**Product**
A hand-held pipe cutter for PVC and other plastic pipe up to 42 mm outside diameter.

**Who needs it, and why**
- Plumbers and irrigation fitters cut pipe in trenches, under sinks and on ladders.
- One hand holds the pipe, so the other must make the cut.
- A saw leaves burrs and swarf, and needs room to swing.

**Must fit**
- Pipe of 16, 20, 25, 32 and 40 mm.
- Inch-series pipe of 21.3, 26.7, 33.4 and 42.2 mm outside.

**Targets**
- Every listed pipe is cut with one hand, at no more than 300 N of squeeze.
- The largest pipe takes at most 10 squeezes.
- The cut keeps its place while the user changes grip.
- The tool can be withdrawn from a half-made cut.
- The cut end is square within 1 mm across a 42 mm pipe, so that it seats in a glued socket.
- A 300 N squeeze leaves no permanent damage, even if the pipe does not give.

**Carrying**
- It goes in a trouser or belt pocket: at most 250 mm long and 30 mm thick when closed.
- Mass is at most 550 g.
- It locks closed, with the cutting edge at least 2 mm inside the tool all along.

**Environment**
- Building sites: rain, dust, grit and gloves.
- It is wiped clean, and seldom serviced.

**Business**
- 50,000 a year.
- Factory cost is at most €9, packed. The buyer compares it with cheap cutters on the same shelf, so work that the user does not notice must go.
- Processes and suppliers are open.

# The design

## What one hand can give

The hand presses around 115 mm from the handle's hinge. At 300 N that is 34.5 N·m. I take 2 kN at the edge, 35 mm from the blade's pivot, as the working need for the largest pipe; cutting tests must confirm it. To pass a 42 mm pipe and draw its edge inside the tool, the blade must swing about 100°.

| Layout | At the brief's limits | Verdict |
|---|---|---|
| Plain shear, handle fixed to blade | 2 kN needs a handle of 35 × 2000/300 = 233 mm; with a 60 mm blade the tool is over 290 mm long, and the handles open 100° | too long, too wide for a hand |
| Cutting wheel run round the pipe | low force, but needs room all round | fails in a trench |
| Shear driven in steps by a ratchet | short lever, small stroke, several squeezes | chosen |

The blade could pass beside a single jaw, like scissors, but then the pipe is held on one side only and pushes the blade sideways. I run it into a slot between two walls, which carry the pipe on both sides of the cut.

## Trading squeezes against force

The lever hinges 52 mm from the blade's pivot and swings 45°. A drive pawl on the lever pushes a toothed arc on the blade. The distance from lever pin to pawl pin settles the tool:

| Pawl pin at | Edge force at start of stroke | Squeezes, 7° teeth |
|---|---|---|
| 12 mm | 3.0 kN | 14 |
| **18 mm** | **2.0 kN** | **7** |
| 24 mm | 1.5 kN | 5 |

At 18 mm a full squeeze turns the blade about 16°, which is two teeth of 7° and a little over. Six squeezes give 84°, and the seventh reaches 100°.

The gain rises during the stroke. The pawl's line of push passes 18 mm from the lever pin at first and 11.6 mm at the end, so the tooth load grows from 34,500/18 = 1.9 kN to 34,500/11.6 = 3.0 kN. It passes 36.7 mm from the blade's pivot at first and 42 mm at the end, so the edge gives 1.9 × 36.7/35 = 2.0 kN, rising to 3.0 × 42/35 = 3.6 kN. In the first stroke both forces on the blade point nearly the same way, so the pivot carries up to 6.5 kN. These are the load cases, without friction.

## Teeth that carry 3 kN on 2.8 mm

A round nose on a flat tooth face would be crushed. I give the nose a radius of 1 mm and the seat 1.1 mm, which act like a single radius of 11 mm on a flat. Peak pressure is √(3000 × 115,000/(π × 2.8 × 11)) = 1.9 GPa; on a flat face it would be 3.3 times that. Hardened tool steel carries the first. The tooth's face hooks over by 5°, so the nose stays in at the end of the stroke, when the push points about 1° outward.

A second pawl, on the lever pin, holds the blade while the hand relaxes. The noses rest 21° apart on the arc, or three pitches. Twelve pitches of held advance make 16 gaps in all. They hold the blade up to 12 × 7 = 84°. A thirteenth would catch at 91°, when nothing is left to cut: the cut ends last in the cradle's deepest corner, 41 mm from the pivot and at 121° round it, and the open blade's edge stands at 211° where it is as far out, so it passes that corner after 211 − 121 = 90°.

## Getting out of a half-made cut

Pulling the lever 13° beyond rest lifts both pawls. A cross rivet meets a horn on the drive pawl, and the lever's back pushes the holding pawl's tail. A torsion spring then swings the blade open onto its stop pin.

This must not happen by accident. The holding spring presses with 9.5 N/mm × 6.7 mm = 64 N at 12 mm from the pin, about 770 N·mm, and keeps the lever at rest. The drive spring reopens the lever after each squeeze.

## A body that opens along the cut

A one-piece body would need a deep 3.1 mm slot that no sturdy core can form. Two shells parted in the blade's plane leave everything open to the die.

Glass-filled nylon would be lighter, but is several times less stiff, and the jaw would spread. Zinc is 2.4 times as dense as aluminium and would take the tool past 550 g. Die-cast aluminium it is, with ribs and 2.3 mm walls, 22 mm thick over both halves.

The pivot screw must clamp the halves and leave the blade free. It therefore clamps them on a 3.1 mm bush, and the 2.8 mm blade turns on that with 0.3 mm of side play. The screw pulls on a sleeve nut, whose plain 7.9 mm shank carries the load.

## Pieces and processes at 50,000 a year

| Piece | Material | Process, and what it asks |
|---|---|---|
| Body halves | aluminium A380 | pressure die casting, reamed, one half tapped, painted: even walls, 2° draft outside, 3° inside |
| Blade | tool steel O1 | blanked with finished teeth, hardened, faces, bore and bevels ground, honed: open gaps with round roots |
| Lever | steel S355, 1.5 mm | blanked, pressed to a channel, pierced, reamed, painted: one gentle curve, reliefs behind flat cheeks |
| Drive pawl | O1, 2 mm | blanked, folded to a U, nose coined, hardened |
| Holding pawl | O1, 3 mm | blanked, hardened: nose lies in the outline |
| Two pins | 42CrMo4 | headed, groove rolled, hardened, ground |
| Pivot sleeve | 23MnB4 | headed, drilled, tapped, heat-treated |
| Pivot bush | sintered steel | pressed, hardened, ground to length |
| Four springs | spring steel | coiled |
| Latch | PA6-GF30 | moulded |

The €9 decides two of these. Teeth and noses work as they leave the die, without grinding. The lever is pressed sheet: at the pawl pin its walls bear 3000/(2 × 1.5 × 5.4) = 185 MPa, which S355 carries and cast aluminium of that thickness would not.

Bought parts are three M3 × 12 pan-head screws, an M5 × 8 pivot screw with a locking patch, a 5 × 12 dowel as blade stop, two E-clips and two 3 mm semi-tubular rivets.

## Order of assembly

1. Push the sleeve through the lower half. Add the bush and the blade spring, with the spring's arm parked behind a rib.
2. Lay on the greased blade, with its hole over the spring's hook. Add stop pin, holding pawl and holding spring.
3. Close the upper half and drive the pivot screw.
4. Separately, rivet the latch, its spring and the cross rivet into the lever. Fit the drive pawl with its spring, then its pin and clip.
5. Slide the lever over the ears. Its pin lines them up; fit the clip, then tighten the body screws.

## Check against the brief

| Target | Verdict |
|---|---|
| Pipe 16 to 42.2 mm | met; the mouth is about 43 mm wide |
| Cut at 300 N or less | open; 2.0 to 3.6 kN at the edge, before friction, which takes the start of the stroke below the 2 kN I assume. If cutting tests confirm that need, the edge must be finer or the lever longer |
| Cut with one hand | open; where the hand presses, the grip is about 130 mm wide at rest, and handbooks allow about 90 mm. The lever must open less, by about 24° instead of 45°. As geared now, that gains one tooth a squeeze and takes about 13 squeezes, so the gearing must change too, at a cost in force |
| At most 10 squeezes | met with the present wide grip: 7 |
| Cut keeps its place | met: held every 7° up to 84°, and every pipe is through by 90°, before a further tooth could catch |
| Withdrawal half-way | to be tested; the lever, 13° beyond rest, frees both pawls, but the spring opens the blade with under 4 N at the edge, so a gripping pipe may have to be worked off by hand |
| Square within 1 mm | to be tested; 0.3 mm blade play |
| No damage at 300 N | to be tested; by estimate the notches in blade and upper half stay 4% and 11% under yield, but the lower half's pivot boss may not |
| 250 mm long, 30 mm thick | met: about 222 mm and 23.5 mm, over the pin ends |
| 550 g | met: specified at 470 g, as estimated from the pieces; to be weighed |
| Locked, edge 2 mm inside | met: about 4 mm |
| Rain and grit | open for the blade, which rusts if stored wet; the rest to be tested: paint, blackening and grease, no seals |
| Gloves | to be tested, on lever and latch |
| €9 | not costed; pieces, assembly and packing must be priced before release; unground teeth, the pressed lever and bought fasteners serve it |

The notches matter most when 300 N meets a blade that does not give. Two sizes follow from them:
- **Blade, 2.8 mm.** In the last few degrees the tooth's root would reach about 2100 MPa in a 2.5 mm blade, against a yield of 1950. At 2.8 mm it is 2100 × 2.5/2.8 = 1875 MPa. The blade spring's coil leaves no room for more.
- **Boss round the upper half's pivot bore.** Late in the stroke, 3.3 mm of metal on each side of the bore would see 205 MPa, against a yield of 160. I give it 5.5 mm and run it into the throat's wall, so that no thin gap is left for the die's core. The blade's slot leaves 5.45 mm of bore, where that estimate had 5.6, so the stress is 205 × 3.3/5.5 × 5.6/5.45 = 126 MPa. A thicker wall shares the load less evenly; I allow 12% for that, which makes about 142 MPa. The lower half's boss still has 3.3 mm a side. Scaled by its 6.65 mm of bore alone, it would see 205 × 5.6/6.65 = 173 MPa, over yield: it must be thickened, and the blade spring round it coiled wider to make room, unless its true share of the load proves low enough.

A flatter gain would relieve both, but would cost force where the pipe is thickest. Both need a load test.

Other trade-offs:
- If the lever is let fly from a full squeeze with no pipe in the jaw, the blade can slip back up to three teeth.
- Changing the blade means taking off the lever and opening the body.
- The tool-steel blade will rust if it is stored wet. With rain in the brief this stays open: the blade needs a stainless steel, or the buyer must be asked whether users will oil it.
- The cut may take more force with a 2.8 mm blade than with a thinner one.
- The upper half's thick pivot boss sets last in the die, so its bore may show pores.

design.py (build123d, millimetres) builds the pieces and their assembly, and ends with product, the parts list, where each made piece names the folder of its shop programs. Its other words: bodies: what moves as one, the first standing still; joins: how the copies of a body hold; joints: a tree, each at 0 in the pose drawn; flexible: thin and springy; stops: copies that meet at the end of a range; followers: pushed along until they touch; springs: their two ends; order: each copy with the way it comes from, and how far; show: about six seconds of the product at work; set: formed after fitting; yearly: how many are made in a year; spec: the ratings, loads, sizes and flows of such a product.

FILE: design.py
"""Ratcheting cutter for plastic pipe to 42 mm."""
from functools import cache
from math import acos, atan2, copysign, cos, degrees, hypot, radians, sin, sqrt, tan

from build123d import *


# Outlines are lists of corners (x, y, radius).
# Body, from the blade pivot; heights from the parting plane
HALF, WALL, RIB = 11, 2.3, 2.8
DRAFT_OUT, DRAFT_IN, BACK_R, EDGE_R, ROOT_FILLET = 2, 3, 10, 1, 0.6
BACK = [(-31, -14, 0), (-12, -33, 60), (31, -51, 62), (68, -39.5, 60), (148, -52.6, 0)]
HANDLE = [(157, -38, 2.5), (45.5, -14, 2), (36, -3, 1), (44.5, 2, 3), (44.5, 8, 3)]
TOP_Y = 62.7
EAR = [(29, 20.5, 2), (39, 42, 12), (35.5, TOP_Y, 8)]
JAW = [(16, TOP_Y, 80), (-14, 60, 80), (-36, 55, 18), (-55.5, 29, 2), (-51, 25.5, 2)]
CRADLE = [(-38.5, 34.5, 15), (-21, 35.5, 2), (-13.5, 24, 1.5), (-6, 24.5, 5.5), (-6, 12.5, 5), (-10.5, 10.5, 1.5), (-14.5, 0, 20)]  # for pipe to 42.2 (1 1/4 inch)
ROOM = [(-27.3, -14.2, 0), (-10.6, -30.9, 57.5), (31.1, -48.3, 59.5), (67.8, -36.9, 62.5), (146.7, -49.8, 0), (153.3, -39.8, 2), (44, -16.3, 4), (38, -9, 1.2),
        (55, -9, 2), (55, 20, 2), (32, 20, 2), (32, 13.5, 1.2), (6.9, 32.3, 21.5), (6.9, 48.5, 6), (10, 53, 5), (10, 59.6, 1.5), (-13.6, 57.5, 77.5), (-34.5, 52.8, 15.5), (-44, 40, 2),
        (-17.5, 41.5, 6), (-10, 30.5, 3), (0, 30.5, 1.2), (0.5, 11, 1.5), (-8.5, 8.3, 6), (-12.4, -1.5, 22.5)]  # with a broad rim at cradle and throat
LEVER_AT = Vector(29, 43.5)
RECESS_R, SHOULDER_ANGLE, EAR_OUT = 19.6, -37, 7.65
EAR_IN, PAWL_SLOT_HALF, SLOT_HALF, SWEEP_D = 5, 1.7, 1.55, 89  # the ears' coring, and room for the holding pawl and the blade
BLADE_ROOM = [(-38, 66, 0), (-70, 66, 0), (-70, -60, 0), (16, -60, 0), (16, -30, 0), (-3, 35, 0)]
EAR_ROOM = [(9.5, 49, 1.5), (9.5, 33.5, 18), (33, 16, 0), (55, 16, 0), (55, 36.5, 0), (22, 36.5, 7), (22, 49, 1.5)]
# The holding pawl's slot leaves a post behind its eye: the pawl lies against it until its pin is in, and rests on it past the last tooth.
PAWL_SLOT = [(19, 55, 0), (19, 33, 0), (55, 33, 0), (55, 41, 0), (35.3, 41, 0.5), (35.9, 43.3, 6.6), (35.15, 46.9, 1.4), (55, 60, 0), (55, 66, 0), (29, 66, 0), (29, 55, 0)]
TROUGH_AT, TROUGH_L, TROUGH_W, TROUGH_R = Vector(12.2, 55.5), 34, 7.6, 3  # guides the holding spring
NOSE = [(25, 56.5, 0), (36, 56.5, 5), (41.95, 58.45, 0.5), (41.1, 62.1, 0.5), (34, TOP_Y, 20), (25, TOP_Y, 0)]  # on the lower half; it stops the back of the lever as that is pulled open
NOSE_H = 7
LATCH_SLOT = [(139, -58, 0), (165, -58, 0), (165, -30, 0), (141.5, -30, 0)]
LATCH_SLOT_HALF = 3.25
SCREWS = [(-6, 50), (32, -40.5), (127.5, -42.5)]
SCREW_D, SCREW_L, SCREW_CLEAR, SCREW_SEAT_D, SCREW_SEAT, RUN_OUT_W = 3, 12, 3.4, 8, 6.5, 6.5
TAP_DRILL, TAP_DEPTH, TAP_DRILL_DEPTH = 2.5, 6.5, 8
PIVOT_D, PIVOT_PLAY, PIVOT_SEAT_D, PIVOT_SEAT = 8, 0.1, 13.5, 7
SLEEVE_AF, SLEEVE_HEAD, SLEEVE_SEAT, SLEEVE_L = 10, 2.5, 8.2, 14.5  # it ends short of the screw's head
BUSH_D, BUSH_L = 11, 2 * SLOT_HALF  # the pivot screw clamps the halves on this bush, whose length sets the blade's side play
PIVOT_SCREW_D, PIVOT_SCREW_L, SLEEVE_DRILL, SLEEVE_TAP_DEPTH, SLEEVE_DRILL_DEPTH = 5, 8, 4.2, 9.5, 12
PIVOT_BOSS_D, SCREW_BOSS_D, SEAT_WALL, BOSS_TIE = 14.5, 7.5, 2, (-1.5, -10)  # the bosses in the handle run into its back
PIVOT_TIE, PIVOT_TIE_W = (-15, 15), 20  # the upper half's pivot boss is thicker, and runs into the throat's wall
RING_R, RING_OUT_D, RING_IN_D, RING_FLOOR = 25, 51.7, 47.2, 7  # curved rib beside the blade, with a thicker wall inside it
RIBS = [((-28, 35), (-28, 61)), ((1, 25), (-9.4, 62)), ((-9.1, -10.7), (-4.6, -36.5)), ((19, -16), (32, -40.5)),
        ((54, -12), (54, -48)), ((80, -18), (76, -44)), ((105, -24), (101, -47)), ((129.5, -30), (127.5, -42.5)), ((140, -33), (137.5, -54))]
PARK = ((10, 10.3), (12.5, 21))  # the blade spring's wound arm waits behind this rib until the blade is on
LEDGE, BEAD_D = ((139, -42.5), (144.5, -45.5)), 3.4  # the latch hooks behind the bead at its end
STOP_ANGLE, STOP_D, STOP_L, STOP_HOLE, STOP_BOSS_D, STOP_DEPTH = -40, 5, 12, 5.1, 9.5, 6.2

# Blade, from its pivot
BLADE_T = 2.8
BEVELS = [(8, 0.3), (12.5, 0.01)]  # ground, then honed: the angle a side, and the land that it leaves
EDGE = [(-11.5, 1, 0), (-29.5, -11.5, 0), (-46, -39, 0)]
SPINE = [(-43, -42.5, 5), (-16, -46, 60), (30, -26.5, 45)]
THROAT = [(-24, 32, 0.8), (-16, 29.5, 8), (-1, 22, 5), (-3.6, 11, 5)]
TEETH, FIRST_SEAT, PITCH, TIP_R, RIM_START = 16, 16.3, 7, 43, 10  # the open blade stands a little past its first tooth, so that both pawls drop in again
# Each gap is a round seat for the pawls' noses, between a face that hooks over and a sloping back (angles from the radius).
SEAT_R, ROOT_R, TOOTH_FILLET, FACE_ANGLE, BACK_ANGLE = 42, 1.1, 0.5, 5, 55
LAND_ANGLE = 105  # the back of the last gap falls away, so that the heel passes under the holding pawl as the shut blade falls back
SWING, STOP_SLOT_W = 102, 5.4
SPRING_HOLE_R, SPRING_HOLE_ANGLE, SPRING_HOLE_D = 15, 26, 4

# Lever, from its pin
SHEET, LEVER_W, CHEEK_R, BACK_Y = 1.5, 19, 17.5, 15
WEB_START, RELIEF_X, RELIEF_Y, RELIEF_R = 16, 12, 12.6, 1  # the bends of the back run out in a relief behind each flat cheek
LEVER_BEND = 1.5 * SHEET
LEVER_BACK = [(-25, BACK_Y, 0), (74, BACK_Y, 80), (144, 63, 0)]
LEVER_EDGE = [(64, -12.3, 4), (130, 34, 20), (137.5, 47.5, 3), (126, 46.3, 15), (118, 42.5, 0)]
LEVER_SIDE = [(0, -CHEEK_R, 0), *LEVER_EDGE, (115, 47, 0), (WEB_START, 47, 0), (WEB_START, RELIEF_Y, RELIEF_R), (RELIEF_X, RELIEF_Y, 0), (RELIEF_X, 0, 0)]
PAWL_AT, CROSS_AT, LATCH_AT = Vector(18, -1), Vector(24, 5), Vector(124, 37.5)
PIN_HOLE, PIN_PLAY, PIN_HEAD_D, PIN_HEAD_H, PIN_GRIP, PIN_L = 5.5, 0.1, 8, 1.5, 19.5, 22
PIN_TIP_D, GROOVE_D, GROOVE_W, CLIP_D, CLIP_T = 5, 4, 0.75, 9, 0.7  # for an E-clip DIN 6799
RIVET_D, RIVET_HOLE, RIVET_HEAD_D, RIVET_HEAD_H, RIVET_ROLL_D = 3, 3.1, 5.5, 0.8, 5
SQUEEZE, RELEASE = -45, 13

# Pawls, from their pins. As the lever is pulled open, the cross rivet lifts the drive pawl by its horn, and the lever's back lifts the holding pawl by its tail.
# The drive pawl is a U, x along its bridge; a tongue of the bridge is coined to the round nose.
DRIVE_T, DRIVE_W, DRIVE_BEND, DRIVE_DROP, DRIVE_REAR, DRIVE_FRONT, DRIVE_NOSE, DRIVE_ANGLE = 2, 15.3, 3, 19.2, 12, 22.8, 23.2, 219.9
DRIVE_LEG = [(4.2, 5.5, 5.5), (-9.1, 7.3, 1.5), (-9.6, 3.6, 1.2), (-5.4, 2.6, 0.8), (-6.4, -2.9, 5)]
NOSE_R, EYE_D = DRIVE_T / 2, 5.6
HOLD_T, HOLD_SEAT, HOLD_TOP, HOLD_ANGLE = 3, 5, 16, 0.7  # the holding pawl is flat; its spring presses on the front of its tail
HOLD_X, HOLD_TIP, HOLD_TAIL = 4.1, -18.7, WEB_START - 0.05
HOLD_NOSE = [(HOLD_X - NOSE_R, HOLD_TIP, NOSE_R), (HOLD_X + NOSE_R, HOLD_TIP, NOSE_R)]
HOLD = [(HOLD_X + NOSE_R, -17, 2), (5.9, -15.3, 4), (5.4, -4.2, 3), (6.92, 0, 6.5), (5.68, 3.4, 1.5), (HOLD_TAIL, 10.5, 2), (HOLD_TAIL, HOLD_TOP, 1),
        (HOLD_SEAT, HOLD_TOP, 1), (HOLD_SEAT, 8, 0.8), (-6.5, 5.7, 6.5), (-6.5, -2.5, 6.5), (HOLD_X - NOSE_R, -13.2, 2)]

# Torsion springs: wire, coil radius, pitch, degrees wound (negative: left hand), straight leg, hooked leg, hook, preload in degrees
BLADE_SPRING = dict(wire=1, radius=9, pitch=1.05, wound=-1545, leg=18, arm=10.5, hook=1.8, preload=90)
DRIVE_SPRING = dict(wire=1.4, radius=4.75, pitch=1.45, wound=2276, leg=10, arm=10.8, hook=1.3, preload=45)  # it also reopens the lever
HOOK_R = 1.5
# The holding spring bears on the body: it keeps its pawl in the teeth, and the lever at rest until that is pulled open on purpose.
HOLD_SPRING = dict(wire=1.2, outer=7, active_coils=11, free_length=28, fitted_length=21.3)

# Latch, from its rivet, x along the arm
LATCH_T, HUB_D, LATCH_ANGLE, LATCH_DRAFT = 4, 7, 214, 1
# A spring on the rivet presses the hub against the lever's wall, so that the latch stays where it is put.
LATCH_SPRING = dict(wire=0.8, outer=5.4, active_coils=3, free_length=8.2, fitted_length=LEVER_W / 2 - SHEET - LATCH_T / 2)
BARB = [(31.2, 0.5, 0.8), (31.2, -2.7, 0.8), (30.1, -3.2, 0.4), (30.1, -4.2, 0.5), (31.2, -5.3, 0.8)]
LATCH = [(-5, -4.5, 3.5), (6, -4.5, 3), (12, 0.5, 6), *BARB, (34, -5, 1.5), (37.5, 2.5, 2), (26, 7, 8), (15, 5, 15), (3, 9, 2.5), (-5, 3, 3)]


def polar(r, angle):
    return r * cos(radians(angle)), r * sin(radians(angle))


def gap(angle=0, back_angle=BACK_ANGLE):
    """The corners of a tooth gap: the top of the face, the root, and the top of the back."""
    root = Vector(polar(SEAT_R, angle)) - polar(ROOT_R / sin(radians(back_angle - FACE_ANGLE) / 2), angle + (FACE_ANGLE + back_angle) / 2)
    ways = (Vector(polar(1, angle + flank)) for flank in (FACE_ANGLE, back_angle))
    face, back = (root + way * (sqrt(TIP_R ** 2 - root.cross(way).Z ** 2) - root.dot(way)) for way in ways)
    return [(face.X, face.Y, TOOTH_FILLET), (root.X, root.Y, ROOT_R), (back.X, back.Y, TOOTH_FILLET)]


FLOOR = HALF - WALL
SEATS = [((0, 0), PIVOT_SEAT_D, PIVOT_SEAT), *((at, SCREW_SEAT_D, SCREW_SEAT) for at in SCREWS)]
STOP_AT = polar(RING_R, STOP_ANGLE)
SEAT_ANGLES = [FIRST_SEAT + k * PITCH for k in range(TEETH)]
RIM = [(*polar(TIP_R, RIM_START), TOOTH_FILLET), *[corner for angle in SEAT_ANGLES[:-1] for corner in gap(angle)], *gap(SEAT_ANGLES[-1], LAND_ANGLE)[:2]]
DRIVE_FOOT, DRIVE_FLAT, NOSE_Z = DRIVE_T + DRIVE_BEND - DRIVE_DROP, DRIVE_W / 2 - DRIVE_T - DRIVE_BEND, NOSE_R - DRIVE_DROP


def outline(corners):
    with BuildSketch(mode=Mode.PRIVATE) as face:
        with BuildLine():
            FilletPolyline([c[:2] for c in corners], radius=[c[2] for c in corners], close=True)
        make_face()
    return face.sketch


def drafted(sketch, z0, z1, draft=DRAFT_IN):
    """A prism that has the sketch's size at z0 and narrows toward z1."""
    prism = Solid.extrude(sketch.face().moved(Pos(Z=z0)), (0, 0, z1 - z0))
    return prism.draft(prism.faces().sort_by(Axis.Z)[1:-1], Plane((0, 0, z0), z_dir=(0, 0, z1 - z0)), draft)


def cone(at, d, z0, z1, draft=DRAFT_IN):
    """A boss or a cored hole that is d across at z0 and widens toward z1."""
    return Solid.make_cone(d / 2, d / 2 + abs(z1 - z0) * tan(radians(draft)), abs(z1 - z0), Plane((*tuple(at)[:2], z0), z_dir=(0, 0, z1 - z0)))


def drilled(at, d, depth, z=0):
    """A blind hole upward from z, with the drill's point."""
    point = d / 2 / tan(radians(59))
    return Solid.make_cylinder(d / 2, depth, Plane((*at, z))) + Solid.make_cone(d / 2, 0, point, Plane((*at, z + depth)))


def rounded_slab(corners, height, draft, radius):
    """A drafted slab whose edge along the back of blade housing and handle is rounded."""
    slab = drafted(outline(corners), 0, height, draft)
    return slab.fillet(radius, [slab.edges().sort_by_distance((*corners[2][:2], height))[0]])


def recess():
    """The seat of the lever's cheek; its lower side is the shoulder that stops the lever."""
    with BuildSketch(mode=Mode.PRIVATE) as seat:
        with Locations(Location(LEVER_AT, SHOULDER_ANGLE) * Pos(-RECESS_R, -RECESS_R)):
            RectangleRounded(4 * RECESS_R, 4 * RECESS_R, RECESS_R, align=Align.MIN)
    return seat.sketch


def rib(a, b, width=RIB):
    a, b = Vector(a), Vector(b)
    with BuildSketch(mode=Mode.PRIVATE) as root:
        SlotCenterPoint((a + b) / 2, b, width)
    return drafted(root.sketch, HALF - 1, -1)


@cache
def skin(side):
    """The outside of a half as the die's cavity forms it, standing on the parting plane."""
    with BuildPart(mode=Mode.PRIVATE) as half:
        add(rounded_slab(BACK + HANDLE + EAR + JAW + CRADLE, HALF, DRAFT_OUT, BACK_R))
        add(drafted(recess(), HALF + 1, EAR_OUT), mode=Mode.SUBTRACT)
        rim = half.faces().sort_by(Axis.Z)[-1].edges()
        fillet([rim.sort_by_distance(c[:2])[0] for c in (HANDLE[1], CRADLE[0], (LEVER_AT.X - RECESS_R, LEVER_AT.Y))], EDGE_R)
        if side == "upper":
            add([blended(cone(at, d, z, HALF + 1)) for at, d, z in SEATS], mode=Mode.SUBTRACT)
            for at in SCREWS[1:]:
                with BuildSketch(mode=Mode.PRIVATE) as run_out:
                    SlotCenterPoint(Vector(at) + Vector(BOSS_TIE) / 2, at, RUN_OUT_W)
                add(blended(drafted(run_out.sketch, HALF + 1, SCREW_SEAT)), mode=Mode.SUBTRACT)
        else:
            add(drafted(outline(NOSE), 0, NOSE_H, DRAFT_OUT))
            with BuildSketch(mode=Mode.PRIVATE) as pocket:
                RegularPolygon(SLEEVE_AF / 2 + 0.35, 6, major_radius=False)
            add(drafted(pocket.sketch, HALF + 1, SLEEVE_SEAT), mode=Mode.SUBTRACT)
    return half.part


def blended(pocket):
    """A pocket with its creases rounded, save those in the parting plane."""
    def crease(edge):
        normals = [face.normal_at(edge @ 0.5) for face in pocket.faces() if edge in face.edges()]
        return len(normals) == 2 and normals[0].get_angle(normals[1]) > 15

    return pocket.fillet(ROOT_FILLET, [e for e in pocket.edges() if (e @ 0.5).Z > 0.1 and crease(e)])


def ledge():
    """The ledge in the end of the handle, with its bead."""
    return rib(*LEDGE) + cone(LEDGE[1], BEAD_D, 0, HALF - 1)


def trough():
    with BuildSketch(mode=Mode.PRIVATE) as plan, Locations(TROUGH_AT):
        Rectangle(TROUGH_L, TROUGH_W, align=(Align.MIN, Align.CENTER))
    prism = drafted(plan.sketch, 0, TROUGH_W / 2)
    return blended(prism.fillet(TROUGH_R, prism.edges().group_by(Axis.Z)[-1].filter_by(Axis.X)))


@cache
def hollow(side):
    """What the die's core takes out of a half."""
    with BuildPart(mode=Mode.PRIVATE) as room:
        add(rounded_slab(ROOM, FLOOR, DRAFT_IN, BACK_R - WALL))
        fillet(room.edges().sort_by_distance((*ROOM[6][:2], FLOOR))[0], EDGE_R)
        add([*(rib(a, b) for a, b in [*RIBS, PARK]), ledge()], mode=Mode.SUBTRACT)
        add(cone((0, 0), RING_OUT_D, -1, HALF) - cone((0, 0), RING_IN_D, RING_FLOOR, -1), mode=Mode.SUBTRACT)
        add([cone((0, 0), PIVOT_BOSS_D, 0, HALF), cone(STOP_AT, STOP_BOSS_D, 0, HALF), cone(SCREWS[0], SCREW_BOSS_D, 0, HALF)], mode=Mode.SUBTRACT)
        add([rib(at, Vector(at) + BOSS_TIE, SCREW_BOSS_D + 1) for at in SCREWS[1:]], mode=Mode.SUBTRACT)
        add([blended(pocket) for pocket in room.solids()], mode=Mode.REPLACE)
        if side == "upper":
            add([cone(at, d + 2 * SEAT_WALL, z - WALL, HALF) for at, d, z in SEATS], mode=Mode.SUBTRACT)
            add(rib((0, 0), PIVOT_TIE, PIVOT_TIE_W), mode=Mode.SUBTRACT)
        add(drafted(outline(LATCH_SLOT), 0, LATCH_SLOT_HALF) - ledge())
        add([blended(drafted(outline(EAR_ROOM), 0, EAR_IN)), drafted(outline(PAWL_SLOT), 0, PAWL_SLOT_HALF), trough()])
        add([drafted(outline(BLADE_ROOM), 0, SLOT_HALF), cone((0, 0), SWEEP_D, SLOT_HALF, 0)])
    return room.part


def make_half(side):
    with BuildPart() as half:
        add(skin(side))
        add(hollow(side), mode=Mode.SUBTRACT)
        with BuildSketch():
            Circle(PIVOT_D / 2)
            with Locations(LEVER_AT):
                Circle(PIN_HOLE / 2)
            if side == "upper":
                with Locations(*SCREWS):
                    Circle(SCREW_CLEAR / 2)
        extrude(amount=HALF, mode=Mode.SUBTRACT)
        add(drilled(STOP_AT, STOP_HOLE, STOP_DEPTH), mode=Mode.SUBTRACT)
        if side == "lower":
            for at in SCREWS:
                add([drilled(at, TAP_DRILL, TAP_DRILL_DEPTH), Solid.make_cylinder(SCREW_D / 2, TAP_DEPTH, Plane((*at, 0)))], mode=Mode.SUBTRACT)
    return half.part


def make_upper_half():
    return make_half("upper")


def make_lower_half():
    return mirror(make_half("lower"), Plane.XY)


def make_blade():
    with BuildPart() as blade:
        with BuildSketch():
            add(outline(EDGE + SPINE + RIM + THROAT))
            Circle(BUSH_D / 2, mode=Mode.SUBTRACT)
            with Locations(polar(SPRING_HOLE_R, SPRING_HOLE_ANGLE)):
                Circle(SPRING_HOLE_D / 2, mode=Mode.SUBTRACT)
            add(stop_slot(), mode=Mode.SUBTRACT)
        extrude(amount=BLADE_T / 2, both=True)
        for a, b in bevel_lines():
            with BuildSketch(Plane(a, x_dir=(b - a).rotate(Axis.Z, 90), z_dir=b - a)):
                for angle, land in BEVELS:
                    Polygon((0, land / 2), (BLADE_T / tan(radians(angle)), land / 2 + BLADE_T), (0, land / 2 + BLADE_T), align=None)
                mirror(about=Plane.XZ)
            extrude(amount=(b - a).length, mode=Mode.SUBTRACT)
    return blade.part


def stop_slot():
    """The arc in which the stop pin runs; the pin meets its ends with the blade open and shut."""
    short = (STOP_SLOT_W - STOP_D) / 2 / radians(RING_R)
    with BuildSketch(mode=Mode.PRIVATE) as slot:
        with BuildLine(mode=Mode.PRIVATE):
            arc = CenterArc((0, 0), RING_R, STOP_ANGLE + short, SWING - 2 * short)
        SlotArc(arc.edge(), STOP_SLOT_W)
    return slot.sketch


def bevel_lines():
    """The two straights of the cutting edge, each drawn on past its outer end."""
    root, corner, tip = (Vector(c[:2]) for c in EDGE)
    return [(root, corner + (corner - root).normalized()), (corner - (tip - corner).normalized(), tip + 8 * (tip - corner).normalized())]


def channel(inset, reach=-25):
    """The solid inside the lever's outer face (inset 0) or inner face (inset SHEET)."""
    (x0, _, _), (x1, _, _) = LEVER_BACK[0], LEVER_BACK[-1]
    with BuildPart(mode=Mode.PRIVATE) as form:
        with BuildSketch():
            add(outline([*LEVER_BACK, (x1, reach, 0), (x0, reach, 0)]))
            if inset:
                offset(amount=-inset)
        extrude(amount=LEVER_W / 2 - inset, both=True)
        fillet([form.edges().sort_by_distance((*LEVER_BACK[1][:2], z))[0] for z in (-LEVER_W / 2, LEVER_W / 2)], LEVER_BEND + SHEET - inset)
    return form.part


def make_lever():
    with BuildPart() as lever:
        add(channel(0))
        add(channel(SHEET), mode=Mode.SUBTRACT)
        with BuildSketch():
            add(outline(LEVER_SIDE))
        extrude(amount=LEVER_W, both=True, mode=Mode.INTERSECT)
        with BuildSketch(Plane.XY.offset(LEVER_W / 2 - SHEET), Plane.XY.offset(-LEVER_W / 2)):
            Circle(CHEEK_R)
        extrude(amount=SHEET)
        with Locations((0, 0), PAWL_AT):
            Hole(PIN_HOLE / 2)
        with Locations(CROSS_AT, LATCH_AT):
            Hole(RIVET_HOLE / 2)
    return lever.part

def make_drive_pawl():
    """Two legs on the pin (along y), and the bridge between them, whose nose rocks in the seat of a tooth."""
    with BuildPart() as pawl:
        with BuildSketch(Plane.YZ.offset(DRIVE_REAR)):
            with Locations((0, -DRIVE_DROP)):
                RectangleRounded(DRIVE_W, 2 * DRIVE_DROP, DRIVE_BEND + DRIVE_T, align=(Align.CENTER, Align.MIN))
            RectangleRounded(DRIVE_W - 2 * DRIVE_T, 2 * (DRIVE_DROP - DRIVE_T), DRIVE_BEND, mode=Mode.SUBTRACT)
            split(bisect_by=Plane.XZ.offset(-DRIVE_FOOT))
        extrude(amount=DRIVE_FRONT - DRIVE_REAR)
        with BuildSketch(Plane.XZ.offset(DRIVE_W / 2 - DRIVE_T), Plane.XZ.offset(-DRIVE_W / 2)):
            add(outline([(DRIVE_FRONT, DRIVE_FOOT, 0), *DRIVE_LEG, (DRIVE_REAR, DRIVE_FOOT, 0)]))
            Circle(EYE_D / 2, mode=Mode.SUBTRACT)
        extrude(amount=DRIVE_T)
        with BuildSketch(Plane.XZ):
            SlotCenterPoint((DRIVE_NOSE - DRIVE_T, NOSE_Z), (DRIVE_NOSE, NOSE_Z), DRIVE_T)
        extrude(amount=DRIVE_FLAT, both=True)
    return pawl.part


def make_holding_pawl():
    with BuildPart() as pawl:
        with BuildSketch():
            add(outline(HOLD + HOLD_NOSE))
            Circle(EYE_D / 2, mode=Mode.SUBTRACT)
        extrude(amount=HOLD_T / 2, both=True)
    return pawl.part


def spring_path(wire, radius, pitch, wound, leg, arm, hook, preload):
    """The wire's centre line: a straight leg, the coil from the x axis upward, and a leg that ends in a hook."""
    start, up = Vector(0, copysign(1, wound)), Vector(0, 0, 1)
    way = start.rotate(Axis.Z, wound)
    with BuildLine(mode=Mode.PRIVATE):
        turns = Helix(pitch, pitch * abs(wound) / 360, radius, lefthand=wound < 0)
        knee = turns @ 1 + way * arm
        bend = TangentArc(knee, knee + (way + up) * HOOK_R, tangent=way)
        return [Line(turns @ 0 - start * leg, turns @ 0), turns, Line(turns @ 1, knee), bend, Line(bend @ 1, bend @ 1 + up * hook)]


def spring(sizes):
    path = spring_path(**sizes)
    with BuildPart() as part:
        for edge in path:
            with BuildSketch(Plane(edge @ 0, z_dir=(path[0] if edge is path[1] else edge) % 0)):
                Circle(sizes["wire"] / 2)
            sweep(path=edge, is_frenet=True)
    return part.part


def make_blade_spring():
    return spring(BLADE_SPRING)


def make_drive_spring():
    return spring(DRIVE_SPRING)


def ring(outer, bore, length):
    with BuildPart() as part:
        with BuildSketch():
            Circle(outer / 2)
            Circle(bore / 2, mode=Mode.SUBTRACT)
        extrude(amount=length)
    return part.part


def coil(outer, wire, fitted_length, **_):
    return ring(outer, outer - 2 * wire, fitted_length)


def make_holding_spring():
    return coil(**HOLD_SPRING)


def make_latch_spring():
    return coil(**LATCH_SPRING)


def make_pivot_bush():
    return ring(BUSH_D - PIVOT_PLAY, PIVOT_D, BUSH_L)


def make_latch():
    with BuildPart() as latch:
        add(drafted(outline(LATCH), 0, LATCH_T / 2, LATCH_DRAFT))
        mirror(about=Plane.XY)
        add(cone((0, 0), HUB_D, SHEET - LEVER_W / 2, 0, LATCH_DRAFT))
        Cylinder(RIVET_HOLE / 2, LEVER_W, mode=Mode.SUBTRACT)
    return latch.part


def make_pin():
    r, tip, groove = (PIN_HOLE - PIN_PLAY) / 2, PIN_TIP_D / 2, GROOVE_D / 2
    with BuildPart() as pin:
        with BuildSketch(Plane.XZ):
            add(outline([(0, -PIN_HEAD_H, 0), (PIN_HEAD_D / 2, -PIN_HEAD_H, 0.6), (PIN_HEAD_D / 2, 0, 0.2), (r, 0, 0), (r, LEVER_W, 0), (tip, PIN_GRIP, 0), (groove, PIN_GRIP, 0),
                         (groove, PIN_GRIP + GROOVE_W, 0), (tip, PIN_GRIP + GROOVE_W, 0), (tip, PIN_L, 1), (0, PIN_L, 0)]))
        revolve(axis=Axis.Z)
    return pin.part


def make_pivot_sleeve():
    with BuildPart() as sleeve:
        with BuildSketch():
            RegularPolygon(SLEEVE_AF / 2, 6, major_radius=False)
        extrude(amount=-SLEEVE_HEAD)
        Cylinder((PIVOT_D - PIVOT_PLAY) / 2, SLEEVE_L, align=(Align.CENTER, Align.CENTER, Align.MIN))
        fillet(sleeve.edges().sort_by(Axis.Z)[-1], 0.3)
        with Locations(Plane((0, 0, SLEEVE_L), z_dir=(0, 0, -1))):
            add([drilled((0, 0), SLEEVE_DRILL, SLEEVE_DRILL_DEPTH), Solid.make_cylinder(PIVOT_SCREW_D / 2, SLEEVE_TAP_DEPTH)], mode=Mode.SUBTRACT)
    return sleeve.part


def cross_screw(d, length, head_d, head_h):
    with BuildPart() as screw:
        with BuildSketch(Plane.XZ):
            add(outline([(0, -length, 0), (d / 2, -length, 0.3), (d / 2, 0, 0), (head_d / 2, 0, 0), (head_d / 2, 0.7 * head_h, 0.4 * head_h), (0.3 * head_d, head_h, head_h), (0, head_h, 0)]))
        revolve(axis=Axis.Z)
        for plane in (Plane.XZ, Plane.YZ):
            with BuildSketch(plane):
                Polygon((-0.3 * head_d, head_h), (-0.1 * head_d, 0.25 * head_h), (0.1 * head_d, 0.25 * head_h), (0.3 * head_d, head_h), align=None)
            extrude(amount=0.06 * head_d, both=True, mode=Mode.SUBTRACT)
    return screw.part


def make_body_screw():
    return cross_screw(SCREW_D, SCREW_L, 5.6, 2.4)


def make_pivot_screw():
    return cross_screw(PIVOT_SCREW_D, PIVOT_SCREW_L, 10.3, 3.3)


def make_clip():
    with BuildPart() as clip:
        with BuildSketch():
            Circle(CLIP_D / 2)
            Circle(GROOVE_D / 2, mode=Mode.SUBTRACT)
            Polygon((0, -1.7), (2, -1.7), (5, -3.2), (5, 3.2), (2, 1.7), (0, 1.7), align=None, mode=Mode.SUBTRACT)
        extrude(amount=CLIP_T)
    return clip.part


def make_rivet():
    r, head, roll, h = RIVET_D / 2, RIVET_HEAD_D / 2, RIVET_ROLL_D / 2, RIVET_HEAD_H
    with BuildPart() as rivet:
        with BuildSketch(Plane.XZ):
            add(outline([(0, -h, 0), (head, -h, 0.3), (head, 0, 0), (r, 0, 0), (r, LEVER_W, 0), (roll, LEVER_W, 0), (roll, LEVER_W + h, 0.6),
                         (r - 0.4, LEVER_W + h, 0.7), (r - 0.4, LEVER_W - 1.5, 0), (0, LEVER_W - 2, 0)]))
        revolve(axis=Axis.Z)
    return rivet.part


def make_stop_pin():
    with BuildPart() as pin:
        Cylinder(STOP_D / 2, STOP_L, align=(Align.CENTER, Align.CENTER, Align.MIN))
        chamfer(pin.edges().filter_by(GeomType.CIRCLE), 0.4)
    return pin.part


def place(at=(0, 0), z=0, angle=0):
    """A place in the plan, z above the middle plane."""
    return Pos(*tuple(at)[:2], HALF + z) * Rot(Z=angle)


PAWL_PIN, CROSS_PIN, LATCH_PIN = LEVER_AT + PAWL_AT, LEVER_AT + CROSS_AT, LEVER_AT + LATCH_AT
COIL_OFFSET = polar(DRIVE_SPRING["radius"] - (DRIVE_SPRING["wire"] + PIN_HOLE) / 2, -55)  # its legs push the drive spring's coil against the pin
BLADE_SPRING_AT, DRIVE_SPRING_AT = place(z=-6.5, angle=190), place(PAWL_PIN + COIL_OFFSET, -4.6, 91)
HOLD_SPRING_AT = place((LEVER_AT.X + HOLD_SEAT - HOLD_TOP * radians(HOLD_ANGLE), TROUGH_AT.Y)) * Rot(Y=-90)
LATCH_SPRING_AT = place(LATCH_PIN, LATCH_T / 2)

if __name__ == "__main__":
    screw, pin, clip, rivet = make_body_screw(), make_pin(), make_clip(), make_rivet()
    assembly = Compound(children=[
        place() * make_lower_half(),  # Lower half-1
        place() * make_upper_half(),  # Upper half-1
        *[place(at, SCREW_SEAT, 20) * screw for at in SCREWS],  # Body screw
        place(z=-SLEEVE_SEAT) * make_pivot_sleeve(),  # Pivot sleeve-1
        place(z=PIVOT_SEAT, angle=20) * make_pivot_screw(),  # Pivot screw-1
        place(STOP_AT, -STOP_L / 2) * make_stop_pin(),  # Stop pin-1
        place(z=-BUSH_L / 2) * make_pivot_bush(),  # Pivot bush-1
        place() * make_blade(),  # Blade-1
        BLADE_SPRING_AT * make_blade_spring(),  # Blade spring-1
        place(LEVER_AT) * make_lever(),  # Lever-1
        *[place(at, -LEVER_W / 2) * pin for at in (LEVER_AT, PAWL_PIN)],  # Pin
        *[place(at, PIN_GRIP - LEVER_W / 2, 50) * clip for at in (LEVER_AT, PAWL_PIN)],  # Clip
        *[place(at, -LEVER_W / 2) * rivet for at in (CROSS_PIN, LATCH_PIN)],  # Rivet
        place(PAWL_PIN, angle=DRIVE_ANGLE) * Rot(X=90) * make_drive_pawl(),  # Drive pawl-1
        DRIVE_SPRING_AT * make_drive_spring(),  # Drive spring-1
        place(LEVER_AT, angle=HOLD_ANGLE) * make_holding_pawl(),  # Holding pawl-1
        HOLD_SPRING_AT * make_holding_spring(),  # Holding spring-1
        place(LATCH_PIN, angle=LATCH_ANGLE) * make_latch(),  # Latch-1
        LATCH_SPRING_AT * make_latch_spring(),  # Latch spring-1
    ])


def hinge(name, on, at, span, **more):
    return {"name": name, "type": "hinge", "on": on, "moves": name, "at": list(place(at).position), "axis": [0, 0, 1], "range": span, **more}


def sprung(copy, at, sizes, fixed, moved):
    first, *_, last = (at * edge for edge in spring_path(**sizes))
    return {"copy": copy, "from": [fixed, list(first @ 0)], "to": [moved, list(last @ 1)]}


def pressed(copy, at, sizes, fixed, moved):
    return {"copy": copy, "from": [fixed, list((at * Pos(Z=sizes["fitted_length"])).position)], "to": [moved, list(at.position)]}


def move(seconds, lever, blade, **more):
    return {"move": {"lever": lever, "blade": blade, **more}, "seconds": seconds, "steady": True}


def pushed(lever):
    """The angle to which the drive pawl, seated in the first gap, has turned the blade."""
    pin, reach = LEVER_AT + PAWL_AT.rotate(Axis.Z, lever), hypot(DRIVE_NOSE, NOSE_Z) + ROOT_R - NOSE_R
    return degrees(atan2(pin.Y, pin.X) - acos((pin.length ** 2 + SEAT_R ** 2 - reach ** 2) / (2 * pin.length * SEAT_R))) - FIRST_SEAT


# A full squeeze turns the blade about 16 degrees, and it falls back onto the holding pawl two teeth on: (lever, blade).
STROKE, RECOVERY = [(lever, round(pushed(lever) - 0.3, 1)) for lever in range(-9, SQUEEZE - 1, -9)], [(-36, -2 * PITCH), (0, -2 * PITCH)]
STROKES, LATCH_CLEAR = 6, 125
LATCH_IN, LATCHED = {"lever": SQUEEZE, "latch": 106.8}, {"lever": -44.3, "latch": 104.3}
LAST_HOLD = -2 * PITCH * STROKES
YELLOW, BLACK = "#f9a825 paint", "blackened steel"
product = {
    "name": "Ratcheting plastic pipe cutter, 42 mm",
    "yearly": 50000,
    "pieces": {
        "Lower half": {"folder": "lower_half", "material": "aluminium A380", "finish": YELLOW,
                       "threads": [{"male": False, "d": SCREW_D, "pitch": 0.5, "from": [*at, 0], "to": [*at, -TAP_DEPTH]} for at in SCREWS]},
        "Upper half": {"folder": "upper_half", "material": "aluminium A380", "finish": YELLOW},
        "Blade": {"folder": "blade", "material": "tool steel O1", "finish": BLACK},
        "Lever": {"folder": "lever", "material": "structural steel S355", "finish": YELLOW},
        "Drive pawl": {"folder": "drive_pawl", "material": "tool steel O1", "finish": BLACK},
        "Holding pawl": {"folder": "holding_pawl", "material": "tool steel O1", "finish": BLACK},
        "Pin": {"folder": "pin", "material": "alloy steel 42CrMo4", "finish": BLACK},
        "Pivot sleeve": {"folder": "pivot_sleeve", "material": "bolt steel 23MnB4", "finish": BLACK},
        "Pivot bush": {"folder": "pivot_bush", "material": "sintered steel", "finish": "steel"},
        "Blade spring": {"folder": "blade_spring", "material": "spring steel", "finish": BLACK, "flexible": True},
        "Drive spring": {"folder": "drive_spring", "material": "spring steel", "finish": BLACK, "flexible": True},
        "Holding spring": {"folder": "holding_spring", "material": "spring steel", "finish": BLACK},
        "Latch spring": {"folder": "latch_spring", "material": "spring steel", "finish": BLACK},
        "Latch": {"folder": "latch", "material": "PA6-GF30", "finish": "black plastic"},
        "Body screw": {"bought": f"ISO7045 M{SCREW_D}x{SCREW_L}", "finish": BLACK},
        "Pivot screw": {"bought": "binding head screw JIS B 1111 M5x8 with locking patch", "material": "steel", "finish": BLACK, "grams": 2.8,
                        "threads": [{"male": True, "d": PIVOT_SCREW_D, "pitch": 0.8, "from": [0, 0, 0], "to": [0, 0, -PIVOT_SCREW_L]}]},
        "Stop pin": {"bought": f"hardened dowel pin ISO 8734 A {STOP_D}x{STOP_L}", "material": "bearing steel 100Cr6", "finish": "steel", "grams": 1.8},
        "Clip": {"bought": f"DIN6799 {GROOVE_D}", "finish": BLACK},
        "Rivet": {"bought": "semi-tubular rivet 3x22, flat head as DIN 7338 B", "material": "steel", "finish": "zinc steel", "grams": 1.2, "set": True},
    },
    "bodies": {"frame": ["Lower half-1", "Upper half-1"], "lever": ["Lever-1", "Pin-1", "Pin-2", "Clip-1", "Clip-2", "Rivet-1", "Rivet-2", "Drive spring-1", "Latch spring-1"],
               "blade": ["Blade-1"], "drive pawl": ["Drive pawl-1"], "holding pawl": ["Holding pawl-1"], "latch": ["Latch-1"]},
    "joins": [["Rivet-1", "Lever-1", "stake"], ["Rivet-2", "Lever-1", "stake"], ["Clip-1", "Pin-1", "snap"], ["Clip-2", "Pin-2", "snap"]],
    "joints": [hinge("lever", "frame", LEVER_AT, [SQUEEZE, RELEASE], holds_by="hand"),
               hinge("blade", "frame", (0, 0), [-SWING, 0], holds_by=["Holding pawl-1", "Blade-1"]),
               hinge("drive pawl", "lever", PAWL_PIN, [-6.7, 65]),
               hinge("holding pawl", "frame", LEVER_AT, [-1.5, RELEASE]),
               hinge("latch", "lever", LATCH_PIN, [-5.5, 208.5], holds_by=["Latch-1", "Lever-1"])],
    "stops": [*({"joint": "lever", "at": at, "between": ["Lever-1", "Lower half-1"]} for at in (SQUEEZE, RELEASE)),
              *({"joint": "blade", "at": at, "between": ["Blade-1", "Stop pin-1"]} for at in (-SWING, 0))],
    "followers": [{"joint": "drive pawl", "between": ["Drive pawl-1", "Blade-1", "Rivet-1"], "toward": -1},
                  {"joint": "holding pawl", "between": ["Holding pawl-1", "Blade-1", "Lever-1", "Lower half-1"], "toward": -1}],
    "springs": [sprung("Blade spring-1", BLADE_SPRING_AT, BLADE_SPRING, "frame", "blade"),
                sprung("Drive spring-1", DRIVE_SPRING_AT, DRIVE_SPRING, "lever", "drive pawl"),
                pressed("Holding spring-1", HOLD_SPRING_AT, HOLD_SPRING, "frame", "holding pawl"),
                pressed("Latch spring-1", LATCH_SPRING_AT, LATCH_SPRING, "lever", "latch")],
    "order": [
        {"put": ["Lower half-1"]},
        {"put": ["Pivot sleeve-1"], "from": [0, 0, -1], "travel": 20},
        {"put": ["Pivot bush-1", "Blade spring-1"], "from": [0, 0, 1], "travel": 20},  # the spring's arm is wound round and parked behind its rib
        {"put": ["Blade-1"], "from": [0, 0, 1], "travel": 20},  # greased, with its hole over the parked hook
        {"put": ["Stop pin-1", "Holding pawl-1"], "from": [0, 0, 1], "travel": 20},
        {"put": ["Holding spring-1"], "from": [0, 0, 1], "travel": 20},
        {"put": ["Upper half-1"], "from": [0, 0, 1], "travel": 20},
        {"put": ["Pivot screw-1"], "from": [0, 0, 1], "travel": 20},
        {"group": "handle", "steps": [
            {"put": ["Lever-1"]},
            {"put": ["Latch-1"], "from": [*polar(1, -55), 0], "travel": 30},
            {"put": ["Latch spring-1"], "from": [*polar(1, -55), 0], "travel": 30},
            {"put": ["Rivet-1", "Rivet-2"], "from": [0, 0, -1], "travel": 25},
            {"group": "driver", "steps": [{"put": ["Drive pawl-1"]}, {"put": ["Drive spring-1"], "from": [1, 0, 0], "travel": 25}]},
            {"put": ["@driver"], "from": [-1, 0, 0], "travel": 50},
            {"put": ["Pin-2"], "from": [0, 0, -1], "travel": 25},
            {"put": ["Clip-2"], "from": [*polar(1, 230), 0], "travel": 10}]},
        {"put": ["@handle"], "from": [*polar(1, 20), 0], "travel": 60},
        {"put": ["Pin-1"], "from": [0, 0, -1], "travel": 25},  # greased; it lines up the ears before the body screws are tightened
        {"put": ["Clip-1"], "from": [*polar(1, 230), 0], "travel": 10},
        {"put": ["Body screw-1", "Body screw-2", "Body screw-3"], "from": [0, 0, 1], "travel": 20}],
    "show": [*(move(0.08, lever, blade - 2 * PITCH * k) for k in range(STROKES) for lever, blade in STROKE + RECOVERY),
             *(move(0.12, lever, blade + LAST_HOLD, latch=LATCH_CLEAR) for lever, blade in STROKE),
             *({"move": step, "seconds": 0.2} for step in (LATCH_IN, LATCHED, LATCH_IN, {"latch": LATCH_CLEAR})),
             *(move(0.08, lever, blade + LAST_HOLD) for lever, blade in STROKE[-2::-1]), move(0.3, 0, LAST_HOLD, latch=0),
             move(0.3, RELEASE, LAST_HOLD - 2), move(0.4, RELEASE, 0), move(0.2, 0, 0)],
    "spec": {"size": [220, None, None], "grams": 470, "loads": [{"joint": "lever", "newtons": 300}]},
}
